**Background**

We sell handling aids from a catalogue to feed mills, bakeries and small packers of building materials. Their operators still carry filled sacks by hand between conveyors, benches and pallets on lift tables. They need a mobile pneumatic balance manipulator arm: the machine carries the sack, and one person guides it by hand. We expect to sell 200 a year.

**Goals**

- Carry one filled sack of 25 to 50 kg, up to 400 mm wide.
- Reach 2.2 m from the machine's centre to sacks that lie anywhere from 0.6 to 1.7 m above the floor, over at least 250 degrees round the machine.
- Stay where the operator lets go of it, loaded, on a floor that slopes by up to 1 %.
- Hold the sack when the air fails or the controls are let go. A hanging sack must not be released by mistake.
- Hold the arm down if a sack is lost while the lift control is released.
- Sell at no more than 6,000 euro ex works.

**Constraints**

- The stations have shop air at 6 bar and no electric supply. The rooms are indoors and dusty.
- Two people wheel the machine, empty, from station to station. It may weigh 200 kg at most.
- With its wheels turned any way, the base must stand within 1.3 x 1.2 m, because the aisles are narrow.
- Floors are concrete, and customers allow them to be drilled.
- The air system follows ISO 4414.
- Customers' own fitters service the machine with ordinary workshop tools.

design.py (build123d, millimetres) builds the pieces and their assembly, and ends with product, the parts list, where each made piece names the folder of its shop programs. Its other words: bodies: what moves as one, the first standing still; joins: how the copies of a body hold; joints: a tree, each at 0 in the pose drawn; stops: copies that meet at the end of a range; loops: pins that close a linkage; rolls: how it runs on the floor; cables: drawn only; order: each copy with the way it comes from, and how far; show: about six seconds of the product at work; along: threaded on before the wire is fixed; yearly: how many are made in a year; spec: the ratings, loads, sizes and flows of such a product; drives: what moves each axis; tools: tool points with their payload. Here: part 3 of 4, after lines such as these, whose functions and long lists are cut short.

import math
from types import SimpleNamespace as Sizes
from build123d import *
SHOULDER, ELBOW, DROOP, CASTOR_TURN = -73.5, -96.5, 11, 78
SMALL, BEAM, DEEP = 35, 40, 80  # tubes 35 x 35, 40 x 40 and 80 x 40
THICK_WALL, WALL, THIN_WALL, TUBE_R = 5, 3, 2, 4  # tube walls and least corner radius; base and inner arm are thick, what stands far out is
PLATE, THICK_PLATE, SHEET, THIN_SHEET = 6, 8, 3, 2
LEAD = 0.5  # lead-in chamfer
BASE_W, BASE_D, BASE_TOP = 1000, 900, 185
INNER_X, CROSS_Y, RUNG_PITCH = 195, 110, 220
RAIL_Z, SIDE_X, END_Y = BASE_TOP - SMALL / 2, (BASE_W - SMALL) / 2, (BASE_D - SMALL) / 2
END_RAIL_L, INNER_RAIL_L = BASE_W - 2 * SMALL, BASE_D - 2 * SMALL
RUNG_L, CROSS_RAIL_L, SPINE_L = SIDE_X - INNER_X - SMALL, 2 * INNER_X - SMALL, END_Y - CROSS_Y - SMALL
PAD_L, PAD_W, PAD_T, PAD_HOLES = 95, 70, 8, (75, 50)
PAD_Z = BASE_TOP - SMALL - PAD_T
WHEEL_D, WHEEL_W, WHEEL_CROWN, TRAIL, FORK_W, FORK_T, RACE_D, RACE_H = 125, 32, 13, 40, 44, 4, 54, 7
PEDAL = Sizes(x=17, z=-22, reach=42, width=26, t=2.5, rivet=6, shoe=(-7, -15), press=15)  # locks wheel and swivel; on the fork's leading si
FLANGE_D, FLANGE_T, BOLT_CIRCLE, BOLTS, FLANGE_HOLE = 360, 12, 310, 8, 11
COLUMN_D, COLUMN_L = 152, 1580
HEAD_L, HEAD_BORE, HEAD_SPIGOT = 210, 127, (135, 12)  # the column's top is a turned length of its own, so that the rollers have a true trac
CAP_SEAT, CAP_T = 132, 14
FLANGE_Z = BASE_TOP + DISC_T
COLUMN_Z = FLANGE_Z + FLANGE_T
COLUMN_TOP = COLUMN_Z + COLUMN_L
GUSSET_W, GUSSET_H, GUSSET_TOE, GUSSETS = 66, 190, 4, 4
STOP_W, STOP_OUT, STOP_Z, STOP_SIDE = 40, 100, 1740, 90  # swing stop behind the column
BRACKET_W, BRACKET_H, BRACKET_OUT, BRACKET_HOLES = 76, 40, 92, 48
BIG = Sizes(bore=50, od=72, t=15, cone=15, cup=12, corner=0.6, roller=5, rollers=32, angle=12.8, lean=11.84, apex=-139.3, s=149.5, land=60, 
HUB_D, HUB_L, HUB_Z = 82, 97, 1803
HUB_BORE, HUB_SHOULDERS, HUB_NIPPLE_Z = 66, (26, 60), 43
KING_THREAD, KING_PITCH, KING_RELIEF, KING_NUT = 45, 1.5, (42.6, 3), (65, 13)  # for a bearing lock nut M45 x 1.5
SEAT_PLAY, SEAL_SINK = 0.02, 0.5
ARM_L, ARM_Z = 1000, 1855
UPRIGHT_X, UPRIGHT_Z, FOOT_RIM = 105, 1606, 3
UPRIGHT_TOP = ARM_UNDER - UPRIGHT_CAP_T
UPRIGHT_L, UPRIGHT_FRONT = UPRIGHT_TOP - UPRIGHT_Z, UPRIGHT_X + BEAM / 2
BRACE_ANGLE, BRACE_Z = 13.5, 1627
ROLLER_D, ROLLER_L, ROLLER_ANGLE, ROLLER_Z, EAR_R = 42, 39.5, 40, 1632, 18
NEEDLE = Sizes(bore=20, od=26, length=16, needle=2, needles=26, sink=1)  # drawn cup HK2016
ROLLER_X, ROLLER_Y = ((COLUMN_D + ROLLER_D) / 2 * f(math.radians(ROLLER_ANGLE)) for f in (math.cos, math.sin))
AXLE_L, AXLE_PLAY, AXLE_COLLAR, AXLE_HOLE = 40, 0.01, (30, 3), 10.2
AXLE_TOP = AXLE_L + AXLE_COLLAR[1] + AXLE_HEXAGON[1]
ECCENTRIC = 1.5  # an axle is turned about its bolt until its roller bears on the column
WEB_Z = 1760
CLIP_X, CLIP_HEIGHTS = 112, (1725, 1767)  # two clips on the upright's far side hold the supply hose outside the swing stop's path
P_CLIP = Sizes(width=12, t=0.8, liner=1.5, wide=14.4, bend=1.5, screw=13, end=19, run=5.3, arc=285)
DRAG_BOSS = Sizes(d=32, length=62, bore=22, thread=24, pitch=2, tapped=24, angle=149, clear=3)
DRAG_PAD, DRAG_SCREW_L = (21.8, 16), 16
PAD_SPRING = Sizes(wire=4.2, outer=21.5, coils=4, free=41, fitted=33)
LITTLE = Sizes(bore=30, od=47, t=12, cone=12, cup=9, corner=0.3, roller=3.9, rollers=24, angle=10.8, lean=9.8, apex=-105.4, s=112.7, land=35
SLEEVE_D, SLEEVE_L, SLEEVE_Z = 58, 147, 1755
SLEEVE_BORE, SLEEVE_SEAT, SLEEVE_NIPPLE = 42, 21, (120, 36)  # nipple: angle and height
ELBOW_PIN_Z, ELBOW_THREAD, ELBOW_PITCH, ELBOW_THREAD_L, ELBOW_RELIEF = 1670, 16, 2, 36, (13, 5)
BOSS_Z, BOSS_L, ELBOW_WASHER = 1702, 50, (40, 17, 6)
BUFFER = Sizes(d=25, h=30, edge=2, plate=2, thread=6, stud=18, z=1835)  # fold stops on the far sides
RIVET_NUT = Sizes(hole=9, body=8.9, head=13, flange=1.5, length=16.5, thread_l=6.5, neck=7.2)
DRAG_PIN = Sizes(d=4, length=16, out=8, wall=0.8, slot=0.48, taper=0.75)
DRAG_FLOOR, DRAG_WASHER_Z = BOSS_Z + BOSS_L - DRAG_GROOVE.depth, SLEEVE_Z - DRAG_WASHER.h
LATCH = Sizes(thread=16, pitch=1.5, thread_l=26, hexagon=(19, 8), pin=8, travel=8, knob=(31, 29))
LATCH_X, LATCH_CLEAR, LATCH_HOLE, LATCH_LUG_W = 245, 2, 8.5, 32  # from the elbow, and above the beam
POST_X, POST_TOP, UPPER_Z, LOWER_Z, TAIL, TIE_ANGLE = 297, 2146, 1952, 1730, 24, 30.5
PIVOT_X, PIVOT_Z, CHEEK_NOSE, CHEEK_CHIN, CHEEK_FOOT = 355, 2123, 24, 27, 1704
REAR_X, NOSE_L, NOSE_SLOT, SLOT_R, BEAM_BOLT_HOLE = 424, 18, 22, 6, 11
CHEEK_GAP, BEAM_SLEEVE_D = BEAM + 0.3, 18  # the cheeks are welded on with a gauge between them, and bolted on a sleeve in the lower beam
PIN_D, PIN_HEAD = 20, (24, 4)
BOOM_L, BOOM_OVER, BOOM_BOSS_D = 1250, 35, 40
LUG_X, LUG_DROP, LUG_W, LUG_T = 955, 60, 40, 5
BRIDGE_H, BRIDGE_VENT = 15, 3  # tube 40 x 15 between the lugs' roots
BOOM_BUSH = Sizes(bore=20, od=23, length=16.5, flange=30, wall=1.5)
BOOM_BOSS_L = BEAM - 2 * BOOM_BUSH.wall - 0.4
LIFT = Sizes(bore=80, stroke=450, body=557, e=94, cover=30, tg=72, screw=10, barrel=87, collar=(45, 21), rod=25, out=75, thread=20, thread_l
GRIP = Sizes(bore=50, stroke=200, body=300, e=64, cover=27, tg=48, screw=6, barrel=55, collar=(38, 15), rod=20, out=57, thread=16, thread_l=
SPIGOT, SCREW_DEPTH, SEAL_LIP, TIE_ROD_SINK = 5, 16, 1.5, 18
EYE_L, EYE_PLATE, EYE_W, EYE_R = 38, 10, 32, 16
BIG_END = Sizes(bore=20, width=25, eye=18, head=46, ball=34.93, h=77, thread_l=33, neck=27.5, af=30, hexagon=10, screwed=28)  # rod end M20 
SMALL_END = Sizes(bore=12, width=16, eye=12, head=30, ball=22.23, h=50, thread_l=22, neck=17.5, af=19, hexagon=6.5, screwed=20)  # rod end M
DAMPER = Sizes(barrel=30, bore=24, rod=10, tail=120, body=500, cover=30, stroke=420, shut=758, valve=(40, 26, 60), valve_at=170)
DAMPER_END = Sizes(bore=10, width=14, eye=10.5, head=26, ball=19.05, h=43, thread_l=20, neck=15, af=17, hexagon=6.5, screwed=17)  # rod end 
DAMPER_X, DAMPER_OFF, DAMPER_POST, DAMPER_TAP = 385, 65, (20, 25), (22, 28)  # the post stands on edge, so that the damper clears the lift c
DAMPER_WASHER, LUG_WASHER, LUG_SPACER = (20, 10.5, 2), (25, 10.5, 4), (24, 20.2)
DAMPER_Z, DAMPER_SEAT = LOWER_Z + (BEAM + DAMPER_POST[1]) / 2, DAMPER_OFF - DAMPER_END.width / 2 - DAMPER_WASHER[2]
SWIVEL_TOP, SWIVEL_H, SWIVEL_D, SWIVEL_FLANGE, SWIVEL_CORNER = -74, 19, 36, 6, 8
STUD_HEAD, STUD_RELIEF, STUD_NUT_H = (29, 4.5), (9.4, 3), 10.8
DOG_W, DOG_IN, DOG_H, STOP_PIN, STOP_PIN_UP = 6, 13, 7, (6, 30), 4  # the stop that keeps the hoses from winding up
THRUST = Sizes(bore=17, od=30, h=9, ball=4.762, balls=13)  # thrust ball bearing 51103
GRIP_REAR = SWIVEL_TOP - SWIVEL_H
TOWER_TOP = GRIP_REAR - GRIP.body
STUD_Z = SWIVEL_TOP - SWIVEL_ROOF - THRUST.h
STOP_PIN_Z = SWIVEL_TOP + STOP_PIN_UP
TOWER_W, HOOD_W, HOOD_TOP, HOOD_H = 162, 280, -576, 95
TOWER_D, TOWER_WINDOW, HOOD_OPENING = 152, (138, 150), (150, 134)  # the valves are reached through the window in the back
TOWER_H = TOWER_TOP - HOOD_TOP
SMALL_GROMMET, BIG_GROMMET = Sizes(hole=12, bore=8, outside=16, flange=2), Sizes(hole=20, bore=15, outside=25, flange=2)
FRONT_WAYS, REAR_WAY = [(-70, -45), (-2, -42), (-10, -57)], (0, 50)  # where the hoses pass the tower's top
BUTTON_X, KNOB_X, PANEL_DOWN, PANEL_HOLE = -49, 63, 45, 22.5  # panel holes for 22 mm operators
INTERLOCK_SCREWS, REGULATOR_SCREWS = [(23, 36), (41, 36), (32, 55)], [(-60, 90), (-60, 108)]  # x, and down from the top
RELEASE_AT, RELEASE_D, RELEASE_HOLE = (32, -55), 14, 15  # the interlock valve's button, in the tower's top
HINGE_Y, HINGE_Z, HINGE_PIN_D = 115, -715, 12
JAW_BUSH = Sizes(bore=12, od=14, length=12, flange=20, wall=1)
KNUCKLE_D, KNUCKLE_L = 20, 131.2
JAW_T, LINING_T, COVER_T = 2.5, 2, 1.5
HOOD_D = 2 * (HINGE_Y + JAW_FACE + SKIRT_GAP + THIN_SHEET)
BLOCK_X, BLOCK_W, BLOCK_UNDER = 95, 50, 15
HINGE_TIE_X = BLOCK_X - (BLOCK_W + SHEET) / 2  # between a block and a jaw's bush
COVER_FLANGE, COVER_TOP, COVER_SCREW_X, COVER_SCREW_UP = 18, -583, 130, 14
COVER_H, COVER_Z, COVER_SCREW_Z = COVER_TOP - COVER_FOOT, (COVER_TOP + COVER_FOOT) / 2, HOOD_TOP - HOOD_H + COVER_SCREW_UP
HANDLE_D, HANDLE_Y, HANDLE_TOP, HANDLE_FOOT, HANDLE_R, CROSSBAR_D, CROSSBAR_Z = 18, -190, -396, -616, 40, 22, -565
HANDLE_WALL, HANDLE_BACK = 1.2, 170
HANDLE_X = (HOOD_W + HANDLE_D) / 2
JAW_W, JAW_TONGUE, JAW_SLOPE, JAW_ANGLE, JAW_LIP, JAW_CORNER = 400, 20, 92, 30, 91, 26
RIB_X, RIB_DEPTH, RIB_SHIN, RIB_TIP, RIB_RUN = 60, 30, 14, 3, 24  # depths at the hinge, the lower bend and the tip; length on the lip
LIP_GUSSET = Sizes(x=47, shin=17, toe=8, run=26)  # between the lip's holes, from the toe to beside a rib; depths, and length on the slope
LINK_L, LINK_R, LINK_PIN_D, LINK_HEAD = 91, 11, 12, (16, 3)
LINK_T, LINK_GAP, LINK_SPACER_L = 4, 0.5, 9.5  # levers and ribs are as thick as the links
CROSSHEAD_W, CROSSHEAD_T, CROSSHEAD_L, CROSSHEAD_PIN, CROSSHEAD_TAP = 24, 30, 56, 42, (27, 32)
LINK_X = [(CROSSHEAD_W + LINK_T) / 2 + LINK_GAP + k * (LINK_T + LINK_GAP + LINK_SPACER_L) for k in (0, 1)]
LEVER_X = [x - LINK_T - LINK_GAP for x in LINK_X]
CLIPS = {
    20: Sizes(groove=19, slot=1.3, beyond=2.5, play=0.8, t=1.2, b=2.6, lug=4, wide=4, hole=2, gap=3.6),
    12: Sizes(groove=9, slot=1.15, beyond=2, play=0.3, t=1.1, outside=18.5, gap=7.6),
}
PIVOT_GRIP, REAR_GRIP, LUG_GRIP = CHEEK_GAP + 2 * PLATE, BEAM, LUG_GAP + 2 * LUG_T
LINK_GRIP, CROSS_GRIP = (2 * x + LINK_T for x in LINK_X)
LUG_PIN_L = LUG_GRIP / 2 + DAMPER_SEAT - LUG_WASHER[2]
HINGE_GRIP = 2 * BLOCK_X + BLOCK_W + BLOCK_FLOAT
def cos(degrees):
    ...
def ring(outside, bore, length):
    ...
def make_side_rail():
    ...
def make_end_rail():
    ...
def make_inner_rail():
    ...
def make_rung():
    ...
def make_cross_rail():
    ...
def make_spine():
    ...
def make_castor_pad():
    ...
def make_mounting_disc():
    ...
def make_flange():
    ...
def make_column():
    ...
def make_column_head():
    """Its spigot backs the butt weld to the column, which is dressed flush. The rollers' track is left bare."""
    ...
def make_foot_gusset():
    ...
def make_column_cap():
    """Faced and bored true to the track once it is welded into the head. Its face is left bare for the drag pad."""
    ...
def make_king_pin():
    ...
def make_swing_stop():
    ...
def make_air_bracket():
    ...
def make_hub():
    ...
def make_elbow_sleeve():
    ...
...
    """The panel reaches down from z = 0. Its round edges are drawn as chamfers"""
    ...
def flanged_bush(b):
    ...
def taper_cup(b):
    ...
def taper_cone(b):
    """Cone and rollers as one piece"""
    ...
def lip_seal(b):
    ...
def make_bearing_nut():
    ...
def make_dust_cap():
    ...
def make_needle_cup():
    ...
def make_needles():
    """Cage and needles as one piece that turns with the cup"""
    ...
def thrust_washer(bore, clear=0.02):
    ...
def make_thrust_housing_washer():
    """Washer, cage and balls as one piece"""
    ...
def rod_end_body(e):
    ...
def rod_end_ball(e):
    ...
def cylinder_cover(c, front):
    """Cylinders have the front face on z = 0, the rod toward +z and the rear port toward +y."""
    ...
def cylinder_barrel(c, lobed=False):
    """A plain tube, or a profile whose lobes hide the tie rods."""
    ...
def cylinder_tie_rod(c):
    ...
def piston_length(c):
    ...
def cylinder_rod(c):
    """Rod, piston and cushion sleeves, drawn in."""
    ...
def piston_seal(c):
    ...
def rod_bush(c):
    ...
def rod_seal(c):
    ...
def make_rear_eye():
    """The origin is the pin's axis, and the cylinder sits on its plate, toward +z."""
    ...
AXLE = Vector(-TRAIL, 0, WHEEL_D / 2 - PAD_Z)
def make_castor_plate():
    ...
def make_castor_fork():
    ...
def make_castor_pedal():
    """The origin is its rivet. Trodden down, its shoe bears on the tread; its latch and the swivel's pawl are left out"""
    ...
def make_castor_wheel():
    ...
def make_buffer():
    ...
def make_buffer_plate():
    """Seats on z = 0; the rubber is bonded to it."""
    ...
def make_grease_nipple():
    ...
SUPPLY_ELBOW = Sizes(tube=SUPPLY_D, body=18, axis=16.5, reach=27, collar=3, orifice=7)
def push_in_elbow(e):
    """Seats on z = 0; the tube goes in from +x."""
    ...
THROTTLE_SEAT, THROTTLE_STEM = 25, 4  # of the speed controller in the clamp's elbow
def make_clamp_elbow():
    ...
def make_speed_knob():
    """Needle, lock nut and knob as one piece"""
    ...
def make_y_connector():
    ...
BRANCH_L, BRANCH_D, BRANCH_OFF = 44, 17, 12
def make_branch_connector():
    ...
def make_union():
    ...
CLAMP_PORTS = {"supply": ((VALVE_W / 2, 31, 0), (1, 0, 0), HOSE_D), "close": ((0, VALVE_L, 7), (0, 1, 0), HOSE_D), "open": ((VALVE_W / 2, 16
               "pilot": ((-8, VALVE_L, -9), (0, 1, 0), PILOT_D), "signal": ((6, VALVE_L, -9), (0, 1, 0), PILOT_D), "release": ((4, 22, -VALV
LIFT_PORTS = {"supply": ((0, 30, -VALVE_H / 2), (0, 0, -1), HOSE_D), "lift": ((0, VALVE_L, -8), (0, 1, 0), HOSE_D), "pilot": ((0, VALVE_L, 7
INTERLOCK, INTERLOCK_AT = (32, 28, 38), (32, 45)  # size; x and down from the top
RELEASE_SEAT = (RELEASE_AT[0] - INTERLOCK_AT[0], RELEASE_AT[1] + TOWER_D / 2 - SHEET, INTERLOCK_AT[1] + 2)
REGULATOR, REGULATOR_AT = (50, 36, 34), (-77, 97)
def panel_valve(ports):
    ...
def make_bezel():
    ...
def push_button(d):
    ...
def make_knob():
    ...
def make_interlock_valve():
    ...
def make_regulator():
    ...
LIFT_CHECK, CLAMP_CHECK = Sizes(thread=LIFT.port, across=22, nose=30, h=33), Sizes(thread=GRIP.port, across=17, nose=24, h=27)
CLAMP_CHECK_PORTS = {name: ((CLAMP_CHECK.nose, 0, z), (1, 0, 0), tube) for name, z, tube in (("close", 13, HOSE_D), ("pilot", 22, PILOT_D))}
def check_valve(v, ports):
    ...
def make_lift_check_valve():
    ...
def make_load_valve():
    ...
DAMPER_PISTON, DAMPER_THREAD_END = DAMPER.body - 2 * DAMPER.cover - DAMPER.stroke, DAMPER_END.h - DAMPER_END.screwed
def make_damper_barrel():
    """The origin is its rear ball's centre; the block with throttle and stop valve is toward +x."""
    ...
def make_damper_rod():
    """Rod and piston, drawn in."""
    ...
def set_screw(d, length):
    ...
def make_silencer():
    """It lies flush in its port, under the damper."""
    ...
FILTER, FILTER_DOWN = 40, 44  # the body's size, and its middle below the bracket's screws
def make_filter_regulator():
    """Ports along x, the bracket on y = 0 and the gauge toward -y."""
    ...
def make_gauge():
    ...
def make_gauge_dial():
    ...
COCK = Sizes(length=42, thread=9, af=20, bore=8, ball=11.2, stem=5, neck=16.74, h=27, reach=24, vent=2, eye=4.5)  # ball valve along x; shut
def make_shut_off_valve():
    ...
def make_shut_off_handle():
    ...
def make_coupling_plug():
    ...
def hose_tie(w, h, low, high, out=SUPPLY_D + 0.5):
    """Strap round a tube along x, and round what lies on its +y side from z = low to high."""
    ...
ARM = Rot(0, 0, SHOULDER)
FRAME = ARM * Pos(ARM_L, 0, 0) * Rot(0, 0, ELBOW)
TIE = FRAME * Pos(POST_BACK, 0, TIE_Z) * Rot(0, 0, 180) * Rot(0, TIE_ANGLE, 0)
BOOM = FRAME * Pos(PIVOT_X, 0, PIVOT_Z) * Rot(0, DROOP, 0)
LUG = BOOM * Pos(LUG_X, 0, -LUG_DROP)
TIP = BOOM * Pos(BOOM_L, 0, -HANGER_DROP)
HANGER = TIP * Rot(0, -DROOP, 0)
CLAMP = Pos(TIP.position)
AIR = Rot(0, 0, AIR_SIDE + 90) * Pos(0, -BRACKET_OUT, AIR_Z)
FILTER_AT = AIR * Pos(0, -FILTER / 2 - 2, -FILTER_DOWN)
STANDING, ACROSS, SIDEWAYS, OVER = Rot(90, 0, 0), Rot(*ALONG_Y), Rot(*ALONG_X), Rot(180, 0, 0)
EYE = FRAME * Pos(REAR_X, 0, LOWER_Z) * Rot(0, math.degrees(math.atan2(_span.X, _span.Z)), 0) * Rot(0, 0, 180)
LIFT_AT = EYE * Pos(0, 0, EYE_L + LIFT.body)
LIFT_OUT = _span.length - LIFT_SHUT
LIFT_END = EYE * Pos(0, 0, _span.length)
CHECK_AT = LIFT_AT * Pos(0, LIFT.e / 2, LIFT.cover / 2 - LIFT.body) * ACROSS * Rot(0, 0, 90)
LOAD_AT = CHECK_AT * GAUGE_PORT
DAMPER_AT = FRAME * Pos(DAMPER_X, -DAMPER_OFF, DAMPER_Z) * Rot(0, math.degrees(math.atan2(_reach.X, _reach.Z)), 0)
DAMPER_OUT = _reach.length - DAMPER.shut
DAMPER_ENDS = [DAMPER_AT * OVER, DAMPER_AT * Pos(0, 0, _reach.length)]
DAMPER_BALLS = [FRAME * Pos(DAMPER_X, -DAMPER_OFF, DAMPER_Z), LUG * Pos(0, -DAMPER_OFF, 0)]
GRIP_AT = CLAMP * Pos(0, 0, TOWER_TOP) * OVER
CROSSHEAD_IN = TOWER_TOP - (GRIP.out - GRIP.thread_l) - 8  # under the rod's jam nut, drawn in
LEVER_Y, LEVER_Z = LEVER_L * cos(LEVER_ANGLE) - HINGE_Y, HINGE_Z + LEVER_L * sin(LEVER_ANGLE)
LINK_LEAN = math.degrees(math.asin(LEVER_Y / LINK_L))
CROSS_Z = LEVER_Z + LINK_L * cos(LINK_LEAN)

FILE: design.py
GRIP_OUT = CROSSHEAD_IN - CROSSHEAD_PIN - CROSS_Z
CROSS = CLAMP * Pos(0, 0, CROSS_Z)
SIDES = [CLAMP, CLAMP * Rot(0, 0, 180)]  # the front jaw's side, and the rear one's
JAWS = [side * Pos(0, -HINGE_Y, HINGE_Z) for side in SIDES]
LEVER_ENDS = [side * Pos(0, LEVER_Y, LEVER_Z) for side in SIDES]
LINK_EYES = [end * Pos(k * x, 0, 0) for end, x in zip(LEVER_ENDS, LINK_X) for k in (-1, 1)]
IN_PROFILE = Location(Plane.YZ)
PANEL = CLAMP * Pos(0, SHEET - TOWER_D / 2, TOWER_TOP)
CLAMP_VALVE, LIFT_VALVE = (PANEL * Pos(x, 0, -PANEL_DOWN) for x in (BUTTON_X, KNOB_X))
INTERLOCK_VALVE, REGULATOR_VALVE = (PANEL * Pos(x, 0, -down) for x, down in (INTERLOCK_AT, REGULATOR_AT))
TOP_ELBOW = CLAMP * Pos(0, -GRIP.e / 2, GRIP_REAR - GRIP.cover / 2) * STANDING * Rot(0, 0, -110)
FOOT_CHECK = CLAMP * Pos(-GRIP.e / 2, 0, TOWER_TOP + GRIP.cover / 2) * Rot(0, -90, 0) * Rot(0, 0, 90)
AIR_ELBOW = FILTER_AT * Pos(-FILTER / 2, 0, 0) * Rot(0, -90, 0) * Rot(0, 0, 180)
GAUGE_AT, COCK_AT = FILTER_AT * Pos(0, -FILTER / 2, 0) * STANDING, FILTER_AT * Pos(FILTER / 2 + COCK.length / 2 - COCK.thread, 0, 0) * STANDING
BUTTON_AT, KNOB_AT = (valve * STANDING * Pos(0, 0, SHEET + 6) for valve in (CLAMP_VALVE, LIFT_VALVE))
RELEASE_BUTTON = INTERLOCK_VALVE * Pos(RELEASE_SEAT)
Y_AT, UNION_AT = CLAMP * Pos(-41, -45, -144), CLAMP * Pos(-20, -47.5, -200)

CASTORS = [Pos(i * SIDE_X, j * END_Y, PAD_Z) for j in (-1, 1) for i in (-1, 1)]
FORKS = [castor * Rot(0, 0, CASTOR_TURN) for castor in CASTORS]
PEDALS = [fork * Pos(PEDAL.x, 0, PEDAL.z) for fork in FORKS]
PADS = [castor * Pos(0, 0, PAD_T / 2) * Rot(front, left, 90) for castor, (front, left) in zip(CASTORS, ((180, 180), (180, 0), (0, 180), (0, 0)))]  # turned over so that each lug points inward
CASTOR_BOLTS = [castor * Pos(i * PAD_HOLES[1] / 2, j * PAD_HOLES[0] / 2, -FORK_T) * OVER for castor in CASTORS for i in (-1, 1) for j in (-1, 1)]
FLANGE_BOLTS = [Rot(0, 0, (k + 0.5) * 360 / BOLTS) * Pos(BOLT_CIRCLE / 2, 0, COLUMN_Z) for k in range(BOLTS)]
ROLLERS = [ARM * Pos(ROLLER_X, k * ROLLER_Y, ROLLER_Z) for k in (-1, 1)]
AXLES = [roller * Pos(0, 0, -AXLE_L / 2) * Rot(0, 0, k * (ROLLER_ANGLE - 90)) for roller, k in zip(ROLLERS, (-1, 1))]
EAR_HEIGHTS = [-(AXLE_L + PLATE) / 2, AXLE_TOP + (PLATE - AXLE_L) / 2]
SLEEVE = ARM * Pos(ARM_L, 0, SLEEVE_Z)
DRAG_AT = ARM * Rot(0, 0, DRAG_BOSS.angle) * Pos((HUB_D + DRAG_BOSS.d) / 2, 0, COLUMN_TOP)
LATCH_AT = ARM * Pos(ARM_L - LATCH_X * cos(FOLDS[1]), LATCH_Y, LOWER_Z + BEAM / 2 + LATCH_CLEAR + LATCH.thread_l)
HOSE_CLIPS = [ARM * Pos(CLIP_X, DEEP / 2, z) * ACROSS * Rot(0, 0, 180) for z in CLIP_HEIGHTS]
BIG_SEATS = [ARM * Pos(0, 0, HUB_Z + HUB_SHOULDERS[0]) * OVER, ARM * Pos(0, 0, HUB_Z + HUB_SHOULDERS[1])]
LITTLE_SEATS = [SLEEVE * Pos(0, 0, SLEEVE_SEAT) * OVER, SLEEVE * Pos(0, 0, SLEEVE_L - SLEEVE_SEAT)]
NEEDLE_SEATS = [roller * Pos(0, 0, k * ((ROLLER_L - NEEDLE.length) / 2 - NEEDLE.sink)) for roller in ROLLERS for k in (-1, 1)]
RIVET_NUT_AT = ARM * Pos(ARM_L - POST_X, BEAM / 2, BUFFER.z) * ACROSS
BUFFERS = [RIVET_NUT_AT * Pos(0, 0, RIVET_NUT.flange), FRAME * Pos(POST_X, -PIVOT_GRIP / 2, BUFFER.z) * STANDING]
PIVOT_PIN = FRAME * Pos(PIVOT_X, PIVOT_GRIP / 2, PIVOT_Z) * ACROSS
REAR_PIN, LUG_PIN = FRAME * Pos(REAR_X, REAR_GRIP / 2, LOWER_Z) * ACROSS, LUG * Pos(0, LUG_GRIP / 2, 0) * ACROSS
LINK_PIN, CROSS_PINS = LEVER_ENDS[0] * Pos(LINK_GRIP / 2, 0, 0) * SIDEWAYS, [place * Pos(CROSS_GRIP / 2, 0, 0) * SIDEWAYS for place in (CROSS, LEVER_ENDS[1])]
COVER_SCREWS = [side * Pos(k * COVER_SCREW_X, -HOOD_D / 2, COVER_SCREW_Z) * STANDING for side in SIDES for k in (-1, 1)]
BRACKET_SCREWS = [AIR * Pos(k * BRACKET_HOLES / 2, 0, 0) for k in (-1, 1)]
ARM_TIE_X, FRAME_TIE_X, BOOM_TIES = 158, 212, (90, 1025)
BRANCH_AT = TIE * Pos(FRAME_TIE_X + BRANCH_L / 4, (BEAM + BRANCH_D) / 2, 0)


def square(pitch):
    return [Pos(i * pitch / 2, j * pitch / 2, 0) for j in (-1, 1) for i in (-1, 1)]


def clip_on(pin, grip, d=PIN_D):
    return pin * Pos(0, 0, -grip - CLIPS[d].play - 0.05) * OVER


def copies(piece, places):
    return [place * piece for place in places]


if __name__ == "__main__":
    assembly = Compound(children=[
        *copies(make_side_rail(), [Location((k * SIDE_X, -BASE_D / 2, RAIL_Z), (0, 0, 90)) for k in (-1, 1)]),  # Side rail
        *copies(make_end_rail(), [Rot(0, 0, turn) * Pos(-END_RAIL_L / 2, END_Y, RAIL_Z) for turn in (180, 0)]),  # End rail
        *copies(make_inner_rail(), [Location((k * INNER_X, -INNER_RAIL_L / 2, RAIL_Z), (0, 0, 90)) for k in (-1, 1)]),  # Inner rail
        *copies(make_rung(), [Pos(k * (SIDE_X + INNER_X) / 2 - RUNG_L / 2, j * RUNG_PITCH, RAIL_Z) for k in (-1, 1) for j in (-1, 0, 1)]),  # Rung
        *copies(make_cross_rail(), [Pos(-CROSS_RAIL_L / 2, k * CROSS_Y, RAIL_Z) for k in (-1, 1)]),  # Cross rail
        *copies(make_spine(), [Location((0, k * (CROSS_Y + SMALL / 2), RAIL_Z), (0, 0, k * 90)) for k in (-1, 1)]),  # Spine
        *copies(make_castor_pad(), PADS),  # Castor pad
        Pos(0, 0, BASE_TOP) * make_mounting_disc(),  # Mounting disc-1
        *copies(tube_plug(THICK_WALL, 4), [Pos(i * SIDE_X, j * BASE_D / 2, RAIL_Z) * Rot(-90 * j, 0, 0) for i in (-1, 1) for j in (-1, 1)]),  # Rail plug
        *copies(make_castor_plate(), [castor * Rot(0, 0, 90) for castor in CASTORS]),  # Castor plate
        *copies(make_castor_fork(), FORKS),  # Castor fork
        *copies(make_castor_wheel(), [fork * Pos(AXLE) * ACROSS for fork in FORKS]),  # Castor wheel
        *copies(make_castor_pedal(), PEDALS),  # Castor pedal
        *copies(ring(16, 8.4, 1.6), CASTOR_BOLTS),  # Castor washer
        *copies(hex_bolt(8, 14), [bolt * Pos(0, 0, 1.6) for bolt in CASTOR_BOLTS]),  # Castor bolt
        Pos(0, 0, FLANGE_Z) * make_flange(),  # Flange-1
        Pos(0, 0, COLUMN_Z) * make_column(),  # Column-1
        Pos(0, 0, COLUMN_TOP - HEAD_L) * make_column_head(),  # Column head-1
        *copies(make_foot_gusset(), [Rot(0, 0, (k + 0.5) * 360 / GUSSETS) * Pos(COLUMN_D / 2, THICK_PLATE / 2, COLUMN_Z) * STANDING for k in range(GUSSETS)]),  # Foot gusset
        Pos(0, 0, COLUMN_TOP - CAP_T) * make_column_cap(),  # Column cap-1
        Pos(0, 0, COLUMN_TOP) * make_king_pin(),  # King pin-1
        Location((0, 0, STOP_Z), (0, 0, STOP_SIDE)) * make_swing_stop(),  # Swing stop-1
        AIR * STANDING * Rot(0, 0, 90) * make_air_bracket(),  # Air bracket-1
        *copies(ring(20, 10.5, 2), FLANGE_BOLTS),  # Flange washer
        *copies(hex_bolt(10, 25), [bolt * Pos(0, 0, 2) for bolt in FLANGE_BOLTS]),  # Flange bolt
        AIR * Pos(0, 0, -FILTER_DOWN) * make_filter_regulator(),  # Filter regulator-1
        *copies(socket_screw(5, 12, 9.5, 2.75, True), [screw * Pos(0, -2, 0) * STANDING for screw in BRACKET_SCREWS]),  # Bracket screw
        *copies(hex_nut(5, 4.7, 1.5), [screw * Pos(0, SHEET, 0) * ACROSS for screw in BRACKET_SCREWS]),  # Bracket nut
        GAUGE_AT * make_gauge(),  # Gauge-1
        GAUGE_AT * make_gauge_dial(),  # Gauge dial-1
        COCK_AT * make_shut_off_valve(),  # Shut-off valve-1
        COCK_AT * make_shut_off_handle(),  # Shut-off handle-1
        COCK_AT * Pos(COCK.length / 2, 0, 0) * SIDEWAYS * make_coupling_plug(),  # Coupling plug-1
        AIR_ELBOW * push_in_elbow(SUPPLY_ELBOW),  # Supply elbow-1
        ARM * Pos(0, 0, HUB_Z) * make_hub(),  # Hub-1
        ARM * Pos(0, 0, ARM_Z) * make_arm(),  # Arm-1
        SLEEVE * make_elbow_sleeve(),  # Elbow sleeve-1
        ARM * Pos(UPRIGHT_X, 0, UPRIGHT_TOP) * make_upright_cap(),  # Upright cap-1
        ARM * Pos(UPRIGHT_X, 0, UPRIGHT_TOP) * SIDEWAYS * make_upright(),  # Upright-1
        ARM * Pos(UPRIGHT_X, 0, UPRIGHT_Z - PLATE) * make_upright_foot(),  # Upright foot-1
        *copies(make_clip_band(), HOSE_CLIPS),  # Clip band
        *copies(make_clip_liner(), HOSE_CLIPS),  # Clip liner

        *copies(socket_screw(5, 10, 9.5, 2.75, True), [clip * Pos(P_CLIP.screw, 0, CLIP_LEGS) for clip in HOSE_CLIPS]),  # Clip screw
        DRAG_AT * Pos(0, 0, DRAG_BOSS.clear) * make_drag_boss(),  # Drag boss-1
        DRAG_AT * make_drag_pad(),  # Drag pad-1
        DRAG_AT * Pos(0, 0, DRAG_PAD[1]) * make_pad_spring(),  # Pad spring-1
        DRAG_AT * Pos(0, 0, DRAG_PAD[1] + PAD_SPRING.fitted + DRAG_SCREW_L) * set_screw(DRAG_BOSS.thread, DRAG_SCREW_L),  # Drag screw-1
        ARM * Pos(UPRIGHT_FRONT, 0, BRACE_Z) * Rot(0, -BRACE_ANGLE, 0) * make_brace(),  # Brace-1
        ARM * Pos(ARM_L - SLEEVE_D / 2, PLATE / 2, WEB_Z) * STANDING * make_sleeve_web(),  # Sleeve web-1
        LATCH_AT * make_latch_lug(),  # Latch lug-1
        LATCH_AT * make_latch_body(),  # Latch body-1
        LATCH_AT * Pos(0, 0, LATCH.travel) * make_latch_pin(),  # Latch pin-1
        *copies(make_roller_ear(), [roller * Pos(0, 0, z) * turn for roller, turn in zip(ROLLERS, (OVER, Pos())) for z in EAR_HEIGHTS]),  # Roller ear
        *copies(make_roller_axle(), AXLES),  # Roller axle
        *copies(hex_bolt(10, 80), [axle * Pos(ECCENTRIC, 0, AXLE_TOP + PLATE) for axle in AXLES]),  # Roller bolt
        *copies(hex_nut(10, 8.4, 3), [axle * Pos(ECCENTRIC, 0, -PLATE) * OVER for axle in AXLES]),  # Roller nut
        *copies(make_roller(), [roller * Pos(0, 0, -ROLLER_L / 2) for roller in ROLLERS]),  # Roller
        *copies(make_needle_cup(), NEEDLE_SEATS),  # Needle cup
        *copies(make_needles(), NEEDLE_SEATS),  # Needles
        *copies(taper_cup(BIG), BIG_SEATS),  # Shoulder cup
        *copies(taper_cone(BIG), BIG_SEATS),  # Shoulder cone
        BIG_SEATS[0] * OVER * make_shoulder_spacer(),  # Shoulder spacer-1
        ARM * Pos(0, 0, HUB_Z + SEAL_SINK) * lip_seal(BIG),  # Shoulder seal-1
        BIG_SEATS[1] * Pos(0, 0, BIG.t) * make_bearing_nut(),  # Bearing nut-1
        ARM * Pos(0, 0, HUB_Z + HUB_L) * make_dust_cap(),  # Dust cap-1
        *copies(make_grease_nipple(), [ARM * Pos(-HUB_D / 2, 0, HUB_Z + HUB_NIPPLE_Z) * Rot(0, -90, 0), SLEEVE * Rot(0, 0, SLEEVE_NIPPLE[0]) * Pos(SLEEVE_D / 2, 0, SLEEVE_NIPPLE[1]) * SIDEWAYS]),  # Grease nipple
        *copies(taper_cup(LITTLE), LITTLE_SEATS),  # Elbow cup
        *copies(taper_cone(LITTLE), LITTLE_SEATS),  # Elbow cone
        SLEEVE * Pos(0, 0, SLEEVE_SEAT) * make_elbow_spacer(),  # Elbow spacer-1
        *copies(lip_seal(LITTLE), [seat * Pos(0, 0, SLEEVE_SEAT - SEAL_SINK) * OVER for seat in LITTLE_SEATS]),  # Elbow seal
        RIVET_NUT_AT * make_rivet_nut(),  # Rivet nut-1
        *copies(make_buffer(), BUFFERS),  # Buffer
        *copies(make_buffer_plate(), BUFFERS),  # Buffer plate
        FRAME * Pos(0, 0, UPPER_Z) * make_upper_beam(),  # Upper beam-1
        FRAME * Pos(-TAIL - THIN_SHEET, 0, UPPER_Z) * IN_PROFILE * make_beam_cap(),  # Beam cap-1
        FRAME * Pos(POST_X, 0, POST_TOP) * SIDEWAYS * make_post(),  # Post-1
        TIE * make_tie(),  # Tie-1
        FRAME * Pos(0, 0, ELBOW_PIN_Z) * make_elbow_pin(),  # Elbow pin-1
        FRAME * Pos(PIVOT_X, (CHEEK_GAP + PLATE) / 2, PIVOT_Z) * STANDING * make_near_cheek(),  # Near cheek-1
        FRAME * Pos(PIVOT_X, -(CHEEK_GAP + PLATE) / 2, PIVOT_Z) * STANDING * make_far_cheek(),  # Far cheek-1
        FRAME * Pos(0, 0, LOWER_Z) * make_lower_beam(),  # Lower beam-1
        FRAME * Pos(POST_X, -CHEEK_GAP / 2, LOWER_Z) * ACROSS * make_beam_sleeve(),  # Beam sleeve-1
        FRAME * Pos(0, 0, BOSS_Z) * make_lower_boss(),  # Lower boss-1
        FRAME * Pos(0, 0, DRAG_WASHER_Z) * make_drag_washer(),  # Drag washer-1
        *copies(make_washer_spring(), [FRAME * Pos(place) * Pos(0, 0, DRAG_FLOOR - POCKET_DOWN) for place in DRAG_SPRING_PLACES]),  # Washer spring
        *copies(make_drag_pin(), [FRAME * Pos(place) * Pos(0, 0, DRAG_FLOOR + DRAG_PIN.out) for place in DRAG_PIN_PLACES]),  # Drag pin
        FRAME * Pos(DAMPER_X, -DAMPER_SEAT, DAMPER_Z) * STANDING * make_damper_post(),  # Damper post-1
        FRAME * Pos(0, 0, BOSS_Z) * OVER * ring(*ELBOW_WASHER),  # Elbow washer-1
        FRAME * Pos(0, 0, BOSS_Z - ELBOW_WASHER[2]) * OVER * hex_nut(16, 14.8, 4.8),  # Elbow nut-1
        FRAME * Pos(POST_X, PIVOT_GRIP / 2, LOWER_Z) * ACROSS * hex_bolt(10, 65),  # Beam bolt-1
        FRAME * Pos(POST_X, -PIVOT_GRIP / 2, LOWER_Z) * STANDING * hex_nut(10, 8.4, 3),  # Beam nut-1
        BOOM * make_boom(),  # Boom-1
        BOOM * Pos(BOOM_L + BOOM_OVER, 0, 0) * SIDEWAYS * tube_plug(THIN_WALL, 2),  # Boom plug-1
        BOOM * Pos(0, -BOOM_BOSS_L / 2, 0) * ACROSS * make_boom_boss(),  # Boom boss-1
        *copies(make_lug(), [LUG * Pos(0, k * (LUG_GRIP - LUG_T) / 2, 0) * STANDING for k in (-1, 1)]),  # Lug
        BOOM * Pos(LUG_X, 0, -(SMALL + BRIDGE_H) / 2) * Rot(0, 0, 90) * make_lug_bridge(),  # Lug bridge-1
        *copies(flanged_bush(BOOM_BUSH), [BOOM * turn * Pos(0, 0, BOOM_BOSS_L / 2) for turn in (STANDING, ACROSS)]),  # Boom bush
        PIVOT_PIN * make_pivot_pin(),  # Pivot pin-1
        REAR_PIN * make_rear_pin(),  # Rear pin-1
        LUG_PIN * make_lug_pin(),  # Lug pin-1
        *copies(circlip(PIN_D), [clip_on(PIVOT_PIN, PIVOT_GRIP), clip_on(REAR_PIN, REAR_GRIP)]),  # Pin circlip
        LUG_PIN * Pos(0, 0, -LUG_PIN_L) * make_lug_spacer(),  # Lug spacer-1
        LUG_PIN * Pos(0, 0, -LUG_PIN_L) * OVER * ring(*LUG_WASHER),  # Lug washer-1
        EYE * make_rear_eye(),  # Rear eye-1
        *copies(socket_screw(10, 25, 16, 10), [EYE * place * Pos(0, 0, EYE_L - EYE_PLATE) * OVER for place in square(LIFT.tg)]),  # Eye screw
        LIFT_AT * cylinder_cover(LIFT, front=False),  # Lift rear cover-1
        LIFT_AT * cylinder_cover(LIFT, front=True),  # Lift front cover-1
        LIFT_AT * Pos(0, 0, LIFT.cover - LIFT.body) * cylinder_barrel(LIFT),  # Lift barrel-1
        *copies(cylinder_tie_rod(LIFT), [LIFT_AT * place * Pos(0, 0, TIE_ROD_SINK - LIFT.body) for place in square(LIFT.tg)]),  # Lift tie rod
        LIFT_AT * Pos(0, 0, -SPIGOT - SEAL_LIP) * rod_bush(LIFT),  # Lift rod bush-1
        LIFT_AT * Pos(0, 0, LIFT.collar[1] - SPIGOT - SEAL_LIP) * rod_seal(LIFT),  # Lift rod seal-1
        LIFT_AT * Pos(0, 0, LIFT_OUT) * cylinder_rod(LIFT),  # Lift rod-1
        LIFT_AT * Pos(0, 0, LIFT_OUT + LIFT.cover + SPIGOT - LIFT.body + piston_length(LIFT) / 2) * piston_seal(LIFT),  # Lift piston seal-1
        LIFT_END * Pos(0, 0, -BIG_END.h) * OVER * hex_nut(20, 10),  # Lift jam nut-1
        LIFT_END * rod_end_body(BIG_END),  # Lift rod end-1
        LUG * rod_end_ball(BIG_END),  # Lift rod end ball-1
        CHECK_AT * make_lift_check_valve(),  # Lift check valve-1
        LOAD_AT * make_load_valve(),  # Load valve-1
        LIFT_AT * Pos(0, LIFT.e / 2, -LIFT.cover / 2) * ACROSS * make_silencer(),  # Silencer-1
        DAMPER_AT * make_damper_barrel(),  # Damper barrel-1
        DAMPER_AT * Pos(0, 0, DAMPER_OUT) * make_damper_rod(),  # Damper rod-1
        *copies(hex_nut(10, 5), [end * Pos(0, 0, -DAMPER_END.h) * OVER for end in DAMPER_ENDS]),  # Damper jam nut
        *copies(rod_end_body(DAMPER_END), DAMPER_ENDS),  # Damper rod end
        *copies(rod_end_ball(DAMPER_END), DAMPER_BALLS),  # Damper ball
        *copies(ring(*DAMPER_WASHER), [ball * ACROSS * Pos(0, 0, DAMPER_END.width / 2) for ball in DAMPER_BALLS]),  # Damper washer
        *copies(socket_screw(10, 35, 17.5, 5.5, True), [ball * STANDING * Pos(0, 0, DAMPER_END.width / 2) for ball in DAMPER_BALLS]),  # Damper bolt
        HANGER * rod_end_body(SMALL_END),  # Hanger rod end-1
        TIP * rod_end_ball(SMALL_END),  # Hanger ball-1
        *copies(make_hanger_spacer(), [TIP * turn * Pos(0, 0, SMALL_END.width / 2) for turn in (STANDING, ACROSS)]),  # Hanger spacer
        TIP * Pos(0, SMALL / 2, 0) * ACROSS * hex_bolt(12, 50),  # Hanger bolt-1
        TIP * Pos(0, -SMALL / 2, 0) * STANDING * hex_nut(12, 10.8, 3.6),  # Hanger nut-1
        HANGER * Pos(0, 0, -SMALL_END.h) * OVER * hex_nut(12, STUD_NUT_H),  # Stud nut-1
        CLAMP * Pos(0, 0, STUD_Z) * make_swivel_stud(),  # Swivel stud-1
        CLAMP * Pos(0, STOP_PIN[1] - SWIVEL_D / 2 - LEAD, STOP_PIN_Z) * STANDING * make_stop_pin(),  # Stop pin-1
        HANGER * Pos(0, 0, STUD_Z) * thrust_washer(THRUST.bore),  # Thrust shaft washer-1
        CLAMP * Pos(0, 0, STUD_Z + THRUST.h) * OVER * make_thrust_housing_washer(),  # Thrust housing washer-1
        CLAMP * Pos(0, 0, GRIP_REAR) * make_swivel_head(),  # Swivel head-1
        GRIP_AT * cylinder_cover(GRIP, front=False),  # Clamp rear cover-1
        GRIP_AT * cylinder_cover(GRIP, front=True),  # Clamp front cover-1
        GRIP_AT * Pos(0, 0, GRIP.cover - GRIP.body) * cylinder_barrel(GRIP, lobed=True),  # Clamp barrel-1
        *copies(cylinder_tie_rod(GRIP), [GRIP_AT * place * Pos(0, 0, TIE_ROD_SINK - GRIP.body) for place in square(GRIP.tg)]),  # Clamp tie rod
        GRIP_AT * Pos(0, 0, -SPIGOT - SEAL_LIP) * rod_bush(GRIP),  # Clamp rod bush-1
        GRIP_AT * Pos(0, 0, GRIP.collar[1] - SPIGOT - SEAL_LIP) * rod_seal(GRIP),  # Clamp rod seal-1
        GRIP_AT * Pos(0, 0, GRIP_OUT) * cylinder_rod(GRIP),  # Clamp rod-1
        GRIP_AT * Pos(0, 0, GRIP_OUT + GRIP.cover + SPIGOT - GRIP.body + piston_length(GRIP) / 2) * piston_seal(GRIP),  # Clamp piston seal-1
        *copies(socket_screw(6, 16, 10.5, 3.3, True), [
            *[CLAMP * place * Pos(0, 0, GRIP_REAR + SWIVEL_FLANGE) for place in square(GRIP.tg)],
            *[GRIP_AT * place * Pos(0, 0, SHEET) for place in square(GRIP.tg)],
            *[CLAMP * Pos(x, y, HOOD_TOP) for x, y in BLOCK_HOLES]]),  # Clamp screw
        CLAMP * Pos(0, 0, TOWER_TOP) * make_control_tower(),  # Control tower-1
        CLAMP * Pos(0, TOWER_D / 2, HOOD_TOP + (TOWER_H - SHEET) / 2) * STANDING * make_tower_back(),  # Tower back-1
        CLAMP * Pos(0, 0, HOOD_TOP) * make_hood(),  # Hood-1
        *copies(make_end_cover(), [side * Pos(-HOOD_W / 2, 0, COVER_Z) * Rot(0, -90, 0) for side in SIDES]),  # End cover
        CLAMP * Pos(0, HANDLE_Y, HANDLE_FOOT) * make_handle(),  # Handle-1
        CLAMP * Pos(0, HANDLE_Y, CROSSBAR_Z) * make_crossbar(),  # Crossbar-1
        *copies(make_handle_plug(), [CLAMP * Pos(k * HANDLE_X, HANDLE_Y + HANDLE_BACK, HANDLE_FOOT) * ACROSS for k in (-1, 1)]),  # Handle plug
        *copies(make_clinch_nut(), [screw * Pos(0, 0, -THIN_SHEET - COVER_T) * OVER for screw in COVER_SCREWS]),  # Clinch nut
        *copies(socket_screw(5, 10, 9.5, 2.75, True), COVER_SCREWS),  # Cover screw
        *copies(make_hinge_block(), [jaw * Pos(k * BLOCK_X, 0, 0) for jaw in JAWS for k in (-1, 1)]),  # Hinge block
        *copies(make_jaw(), JAWS),  # Jaw
        *copies(make_jaw_lining(), [jaw * Pos(SHIN) * Pos(0, (JAW_T + LINING_T) / 2, 0) * Rot(0, 0, turn) * STANDING for jaw in JAWS for turn in (180, 0)]),  # Jaw lining
        *copies(make_jaw_toe(), [jaw * Pos(SHIN) * Pos(0, JAW_T / 2, -JAW_LIP) for jaw in JAWS]),  # Jaw toe
        *copies(make_knuckle(), [jaw * Pos(-KNUCKLE_L / 2, 0, 0) * SIDEWAYS for jaw in JAWS]),  # Knuckle
        *copies(make_jaw_rib(), [jaw * Pos(k * RIB_X, 0, 0) * IN_PROFILE for jaw in JAWS for k in (-1, 1)]),  # Jaw rib
        *copies(make_lip_gusset(), [jaw * Pos(k * LIP_GUSSET.x, 0, 0) * IN_PROFILE for jaw in JAWS for k in (-1, 1)]),  # Lip gusset
        *copies(make_jaw_lever(), [jaw * Pos(k * x, 0, 0) * IN_PROFILE for jaw, x in zip(JAWS, LEVER_X) for k in (-1, 1)]),  # Jaw lever
        *copies(flanged_bush(JAW_BUSH), [jaw * Rot(0, k * 90, 0) * Pos(0, 0, KNUCKLE_L / 2) for jaw in JAWS for k in (-1, 1)]),  # Jaw bush
        *copies(make_hinge_pin(), [jaw * SIDEWAYS for jaw in JAWS]),  # Hinge pin
        *copies(make_hinge_tie(), [CLAMP * Pos(k * HINGE_TIE_X, 0, HINGE_Z) * IN_PROFILE for k in (-1, 1)]),  # Hinge tie
        CROSS * Pos(0, 0, CROSSHEAD_PIN) * make_crosshead(),  # Crosshead-1
        CROSS * Pos(0, 0, CROSSHEAD_PIN) * hex_nut(16, 8),  # Clamp jam nut-1
        *copies(make_link(), [eye * IN_PROFILE * Rot(0, 0, 90 + LINK_LEAN) * Pos(LINK_L / 2, 0, 0) for eye in LINK_EYES]),  # Link
        *copies(make_link_spacer(), [side * Pos((LINK_GRIP + LINK_GAP) / 2, 0, CROSS_Z) * SIDEWAYS for side in SIDES]),  # Link spacer
        LINK_PIN * make_link_pin(),  # Link pin-1
        *copies(make_cross_pin(), CROSS_PINS),  # Cross pin
        *copies(e_clip(LINK_PIN_D), [
            *[clip_on(pin, grip, LINK_PIN_D) * Rot(0, 0, 180) for pin, grip in zip([LINK_PIN, *CROSS_PINS], (LINK_GRIP, CROSS_GRIP, CROSS_GRIP))],
            *[jaw * Rot(0, k * 90, 0) * Pos(0, 0, (HINGE_GRIP + CLIPS[HINGE_PIN_D].play) / 2 + 0.05) * Rot(0, 0, 90 + k * 90) for jaw in JAWS for k in (-1, 1)]]),  # E-clip
        CLAMP_VALVE * panel_valve(CLAMP_PORTS),  # Clamp valve-1
        LIFT_VALVE * panel_valve(LIFT_PORTS),  # Lift valve-1
        *copies(make_bezel(), [valve * STANDING * Pos(0, 0, SHEET) for valve in (CLAMP_VALVE, LIFT_VALVE)]),  # Bezel
        BUTTON_AT * push_button(21),  # Clamp button-1
        KNOB_AT * Rot(0, 0, -25) * make_knob(),  # Lift knob-1
        INTERLOCK_VALVE * make_interlock_valve(),  # Interlock valve-1
        RELEASE_BUTTON * push_button(RELEASE_D),  # Release button-1
        REGULATOR_VALVE * make_regulator(),  # Balance regulator-1
        *copies(socket_screw(4, 10, 7.6, 2.2, True), [PANEL * Pos(x, -SHEET, -down) * STANDING for x, down in INTERLOCK_SCREWS + REGULATOR_SCREWS]),  # Valve screw
        TOP_ELBOW * make_clamp_elbow(),  # Clamp elbow-1
        TOP_ELBOW * Pos(0, 0, THROTTLE_SEAT) * make_speed_knob(),  # Speed knob-1
        FOOT_CHECK * check_valve(CLAMP_CHECK, CLAMP_CHECK_PORTS),  # Clamp check valve-1
        *copies(grommet(SMALL_GROMMET), [CLAMP * Pos(*place, TOWER_TOP) for place in FRONT_WAYS]),  # Small grommet
        CLAMP * Pos(*REAR_WAY, TOWER_TOP) * grommet(BIG_GROMMET),  # Big grommet-1
        BRANCH_AT * make_branch_connector(),  # Branch connector-1
        Y_AT * make_y_connector(),  # Y connector-1
        UNION_AT * make_union(),  # Union-1
        ARM * Pos(ARM_TIE_X, 0, ARM_Z) * hose_tie(BEAM, DEEP, 19, 27),  # Arm hose tie-1
        TIE * Pos(FRAME_TIE_X, 0, 0) * hose_tie(BEAM, BEAM, -4, 4, BRANCH_D),  # Frame hose tie-1
        *copies(hose_tie(SMALL, SMALL, -8, 12), [BOOM * Pos(x, 0, 0) * Rot(0, 0, 180) for x in BOOM_TIES]),  # Boom hose tie
    ])


# ---- Product

RED, ZINC, BLACK = "#d42529 paint", "zinc steel", "black paint"
S235, S355, C45 = "mild steel S235", "structural steel S355", "steel C45"
X, Y, Z = Vector(1, 0, 0), Vector(0, 1, 0), Vector(0, 0, 1)


def at(frame, x=0, y=0, z=0):
    return [round(v, 4) for v in (frame * Pos(x, y, z)).position]


def way(frame, x=0, y=0, z=0):
    return [round(v, 7) for v in ((frame * Pos(x, y, z)).position - frame.position).normalized()]


def named(piece, last=1, first=1):
    return [f"{piece}-{k}" for k in range(first, last + 1)]


def pair(piece, k):
    return named(piece, 2 * k, 2 * k - 1)


def ones(*pieces):
    return [f"{piece}-1" for piece in pieces]


def thread(male, d, pitch, start, end):
    return {"male": male, "d": d, "pitch": pitch, "from": list(start), "to": list(end)}


def on_z(male, d, pitch, start, end):
    return thread(male, d, pitch, (0, 0, start), (0, 0, end))


def made(material, finish, *names, **more):
    return {name: {"folder": name.lower().replace(" ", "_"), "material": material, "finish": finish, **more} for name in names}


def bought(name, material, finish, grams, *threads):
    return {"bought": name, "material": material, "finish": finish, "grams": grams, **({"threads": list(threads)} if threads else {})}


def cylinder_pieces(prefix, c, name, grams):
    pitch, face = {10: 1.5, 6: 1}[c.screw], [p.position for p in square(c.tg)]
    port = lambda turn, z: thread(False, c.port, 1.337, at(Rot(0, 0, turn), 0, c.e / 2, z), at(Rot(0, 0, turn), 0, c.e / 2 - 10, z))
    return {
        f"{prefix} front cover": bought(name, "aluminium", BLACK, grams[0], *[thread(False, c.screw, pitch, p, p - Z * c.cover) for p in face], port(c.front_port, -c.cover / 2)),
        f"{prefix} rear cover": bought(name, "aluminium", BLACK, grams[1], *[thread(False, c.screw, pitch, p - Z * c.body, p - Z * (c.body - c.cover)) for p in face], port(0, c.cover / 2 - c.body)),
        f"{prefix} barrel": bought(name, "aluminium", "anodised aluminium", grams[2]),
        f"{prefix} tie rod": bought(name, "zinc steel", ZINC, grams[3], *[on_z(True, c.screw, pitch, z, z + c.cover - TIE_ROD_SINK) for z in (0, c.body - c.cover - TIE_ROD_SINK)]),
        f"{prefix} rod": bought(name, "chromed steel C45", "chrome", grams[4], on_z(True, c.thread, 1.5, c.out - c.thread_l, c.out)),
        f"{prefix} rod bush": bought(name, "sintered bronze", "bronze", grams[5]),
        f"{prefix} rod seal": bought(name, "rubber NBR", "black rubber", 1),
        f"{prefix} piston seal": bought(name, "rubber NBR", "black rubber", 6),
    }


def valve_screws(centre, screws):
    return [thread(False, 4, 0.7, (x - centre[0], 0, centre[1] - down), (x - centre[0], 9, centre[1] - down)) for x, down in screws]


CASTOR = "heavy swivel castor with leading total lock, top plate 95 x 70, 125 x 32 cast nylon, 400 kg"
PUSH_VALVE, TURN_VALVE = "5/3 air valve, closed centre, spring centred, one way by its push button and the other by pilot air, 22 mm panel mount, push-in ports, two on each outlet", "5/3 selector air valve, exhaust centre, spring centred, 22 mm panel mount, push-in ports"
RELEASE_VALVE, SPEED_ELBOW = "3/2 push-button air valve, normally closed, spring return, 4 mm push-in ports", "one-touch elbow with meter-out flow control, G1/4 stud, for 8 mm hose"
GAUGE, BALL_VALVE, BUMP_STOP = "regulator's dial gauge, 40 across, to 10 bar, G1/8 stud on its back", "3/2 venting ball valve G1/4, male to female, lockable T handle, 15 bar", "rubber bump stop 25 x 30, type D, one stud M6 x 18"
OIL_DAMPER = "hydraulic speed check, aluminium barrel, 420 stroke, 3 kN, throttled going out and free going in, with a normally closed stop valve that pilot air opens at 1.2 bar, M10 ends"
PLUNGER, HOSE_CLIP, LITTLE_END = "index plunger M16x1.5, pin 8, travel 8, with rest position", "P-clip 10 mm, band 12 wide, rubber-lined steel, M5", "female rod end M10, right-hand, bore 10, 14 kN"
PIECES = {
    **made(S235, RED, "Side rail", "End rail", "Inner rail", "Rung", "Cross rail", "Spine", "Castor pad", "Mounting disc", "Flange", "Foot gusset", "Column cap", "Swing stop", "Air bracket"),
    **made(S235, RED, "Hub", "Elbow sleeve", "Sleeve web", "Roller ear", "Upright foot", "Upper beam", "Beam cap", "Post", "Tie", "Near cheek", "Far cheek", "Lower beam", "Beam sleeve", "Lower boss", "Boom", "Boom boss", "Lug"),

    **made(S235, RED, "Drag boss", "Latch lug", "Damper post", "Lug bridge"),
    **made(S235, "blackened steel", "Shoulder spacer", "Elbow spacer"),
    **made(S235, RED, "Control tower", "Tower back", "Hood", "End cover", "Handle", "Crossbar"),
    **made(S355, RED, "Column", "Column head", "Arm", "Upright cap", "Upright", "Brace", "Jaw", "Jaw toe", "Knuckle", "Jaw rib", "Lip gusset", "Jaw lever"),
    **made("rubber NR", "#a8262a plastic", "Jaw lining"), **made("phenolic laminate", "#4a3226 plastic", "Drag pad", "Drag washer"), **made("spring steel", "oiled spring steel", "Pad spring", "Washer spring"),
    **made(S355, "blackened steel", "King pin", "Elbow pin"),
    **made("case-hardening steel 16MnCr5", "ground steel", "Pivot pin", "Roller axle"),
    **made("alloy steel 42CrMo4", ZINC, "Swivel stud"),
    **made(C45, ZINC, "Roller", "Rear pin", "Lug pin", "Link pin", "Cross pin", "Hinge pin"),
    **made(S235, ZINC, "Link", "Link spacer", "Hanger spacer", "Lug spacer", "Hinge tie"),
    **made("aluminium 6061-T6", BLACK, "Hinge block"), **made("aluminium 6061-T6", "aluminium", "Crosshead"), **made("aluminium 7075-T6", BLACK, "Swivel head"),
    "Castor plate": bought(CASTOR, "zinc steel", ZINC, 265), "Castor fork": bought(CASTOR, "zinc steel", ZINC, 380), "Castor pedal": bought(CASTOR, "zinc steel", ZINC, 45), "Castor wheel": bought(CASTOR, "PA6", "#e4dfc4 plastic", 330),
    "Castor bolt": {"bought": "ISO4017 M8x14"}, "Castor washer": {"bought": "ISO7089 M8"}, "Flange bolt": {"bought": "ISO4017 M10x25", "finish": "#8e2a30 paint"}, "Flange washer": {"bought": "ISO7089 M10", "finish": RED},
    "Elbow washer": bought("heavy washer DIN 7349 for M16, 17 x 40 x 6", "zinc steel", ZINC, 48), "Elbow nut": {"bought": "ISO7040 M16"}, "Beam bolt": {"bought": "ISO4017 M10x65", "finish": RED}, "Beam nut": {"bought": "ISO7040 M10"},
    "Eye screw": {"bought": "ISO4762 M10x25"}, "Roller bolt": {"bought": "ISO4017 M10x80"}, "Roller nut": {"bought": "ISO7040 M10"}, "Lift jam nut": {"bought": "ISO4035 M20x1.5"}, "Clamp jam nut": {"bought": "ISO4035 M16x1.5"},
    "Hanger bolt": {"bought": "ISO4017 M12x50"}, "Hanger nut": {"bought": "ISO7040 M12"}, "Stud nut": {"bought": "ISO4032 M12"}, "Bracket screw": {"bought": "ISO7380 M5x12"}, "Bracket nut": {"bought": "ISO7040 M5"},
    "Stop pin": bought("hardened dowel pin 6 m6 x 30, steel, ISO 8734", "hardened steel, 60 HRC", "ground steel", 6.66),
    "Clamp screw": {"bought": "ISO7380 M6x16", "finish": "blackened steel"}, "Cover screw": {"bought": "ISO7380 M5x10"}, "Valve screw": {"bought": "ISO7380 M4x10", "finish": ZINC}, "Clip screw": {"bought": "ISO7380 M5x10"},
    "Damper bolt": {"bought": "ISO7380 M10x35"}, "Damper jam nut": {"bought": "ISO4035 M10"}, "Damper washer": {"bought": "ISO7089 M10"}, "Lug washer": bought("heavy washer DIN 7349 for M10, 10.5 x 25 x 4", "zinc steel", ZINC, 13),
    "Drag screw": bought("socket set screw M24 x 2 x 16, flat point, with locking patch", "zinc steel", ZINC, 42, on_z(True, DRAG_BOSS.thread, DRAG_BOSS.pitch, 0, -DRAG_SCREW_L)),
    "Drag pin": bought("slotted spring pin ISO 8752 4 x 16, heavy duty, 11.24 kN", "spring steel", "oiled spring steel", 0.93),
    "Latch body": bought(PLUNGER, "zinc steel", ZINC, 35, on_z(True, LATCH.thread, LATCH.pitch, -1, -LATCH.thread_l)), "Latch pin": bought(PLUNGER, "steel pin, blackened, with a pa6 knob", "black", 35),
    "Clip band": bought(HOSE_CLIP, "zinc steel", ZINC, 5.4), "Clip liner": {**bought(HOSE_CLIP, "rubber", "black rubber", 1.1), "flexible": True},
    "Shoulder cup": bought("taper roller bearing 32910, 50 x 72 x 15", "bearing steel 100Cr6", "ground steel", 62),
    "Shoulder cone": bought("taper roller bearing 32910, 50 x 72 x 15", "bearing steel 100Cr6", "ground steel", 128),
    "Elbow cup": bought("taper roller bearing 32906, 30 x 47 x 12", "bearing steel 100Cr6", "ground steel", 25),
    "Elbow cone": bought("taper roller bearing 32906, 30 x 47 x 12", "bearing steel 100Cr6", "ground steel", 47),
    "Shoulder seal": bought("rotary shaft seal 60 x 72 x 8, type A, nbr", "rubber", "black rubber", 21),
    "Elbow seal": bought("rotary shaft seal 35 x 47 x 7, type A, nbr", "rubber", "black rubber", 12),
    "Bearing nut": bought("self-locking bearing nut GUK M45 x 1.5", "zinc steel", ZINC, 135, on_z(False, KING_THREAD, KING_PITCH, 0, KING_NUT[1])),
    "Dust cap": bought("rubber-covered end cap EC 72 x 9", "rubber", "black rubber", 45),
    "Needle cup": bought("drawn cup needle bearing HK2016, 20 x 26 x 16", "case-hardened sheet steel", "bright steel", 10.5),
    "Needles": bought("drawn cup needle bearing HK2016, 20 x 26 x 16", "bearing steel 100Cr6", "bright steel", 8.5),
    "Thrust shaft washer": bought("single-direction axial ball bearing 51103, 17 x 30 x 9", "bearing steel 100Cr6", "ground steel", 9.9),
    "Thrust housing washer": bought("single-direction axial ball bearing 51103, 17 x 30 x 9", "bearing steel 100Cr6", "ground steel", 16.1),
    "Boom bush": bought("flanged composite bush 20 x 23 x 16.5, flange 30", "mild steel strip with sintered bronze and PTFE lining", "tin-plated steel", 16),
    "Jaw bush": bought("flanged composite bush 12 x 14 x 12, flange 20", "mild steel strip with sintered bronze and PTFE lining", "tin-plated steel", 4.7),
    "Pin circlip": {**bought("shaft circlip DIN 471 20 x 1.2, groove 19 x 1.3", "spring steel", "blackened spring steel", 1.3), "flexible": True},
    "E-clip": {"bought": "DIN6799 9"}, "Clinch nut": {"bought": "CLINCH M5"},
    "Handle plug": bought("tube end plug for tube dia. 18 x 1-2", "LDPE", "black plastic", 2),
    "Rail plug": bought("ribbed insert for square tube 35, wall 3 to 5", "polyethylene", "black plastic", 5), "Boom plug": bought("short ribbed insert for square tube 35, wall 1.5 to 2.5", "polyethylene", "#d42529 plastic", 5),
    "Grease nipple": bought("grease nipple M6, DIN 71412 A, straight", "zinc steel", ZINC, 3, on_z(True, 6, 1, -5.5, 0)),
    "Buffer": bought(BUMP_STOP, "rubber", "black rubber", 15), "Buffer plate": bought(BUMP_STOP, "zinc steel", ZINC, 11, on_z(True, BUFFER.thread, 1, 0, -BUFFER.stud)),
    "Rivet nut": bought("blind rivet nut M6, flat head, sheet 3-5.5, steel", "zinc steel", ZINC, 4.7, on_z(False, BUFFER.thread, 1, RIVET_NUT.thread_l - RIVET_NUT.length, -RIVET_NUT.length)),
    **{name: {**bought(f"rubber grommet for a {g.hole} mm hole, {g.hole} x {g.bore}, 3 mm panel", "rubber", "black rubber", grams), "flexible": True} for name, g, grams in (("Small grommet", SMALL_GROMMET, 1.03), ("Big grommet", BIG_GROMMET, 2.17))},
    **cylinder_pieces("Lift", LIFT, "tie-rod air cylinder 80 x 450, cushioned, 3016 N at 6 bar", (640, 600, 1230, 320, 2600, 27)),
    **cylinder_pieces("Clamp", GRIP, "tie-rod air cylinder 50 x 200, cushioned, 1178 N at 6 bar", (260, 240, 440, 58, 900, 16)),
    "Rear eye": bought("rear eye mounting for an 80 mm air cylinder, bushed, bore 20", "aluminium", BLACK, 330),
    "Lift rod end": bought("female rod end M20 x 1.5, right-hand, bore 20, 42.5 kN", "zinc steel", ZINC, 286, on_z(False, 20, 1.5, -BIG_END.h, BIG_END.thread_l - BIG_END.h)),
    "Lift rod end ball": bought("female rod end M20 x 1.5, right-hand, bore 20, 42.5 kN", "bearing steel", "chrome", 94),
    "Hanger rod end": bought("female rod end M12, right-hand, bore 12, 19 kN", "zinc steel", ZINC, 81, on_z(False, 12, 1.75, -SMALL_END.h, SMALL_END.thread_l - SMALL_END.h)),
    "Hanger ball": bought("female rod end M12, right-hand, bore 12, 19 kN", "bearing steel", "chrome", 26),
    "Damper barrel": bought(OIL_DAMPER, "aluminium", "anodised aluminium", 780, on_z(True, DAMPER.rod, 1.5, DAMPER_THREAD_END, DAMPER_THREAD_END + 30)),
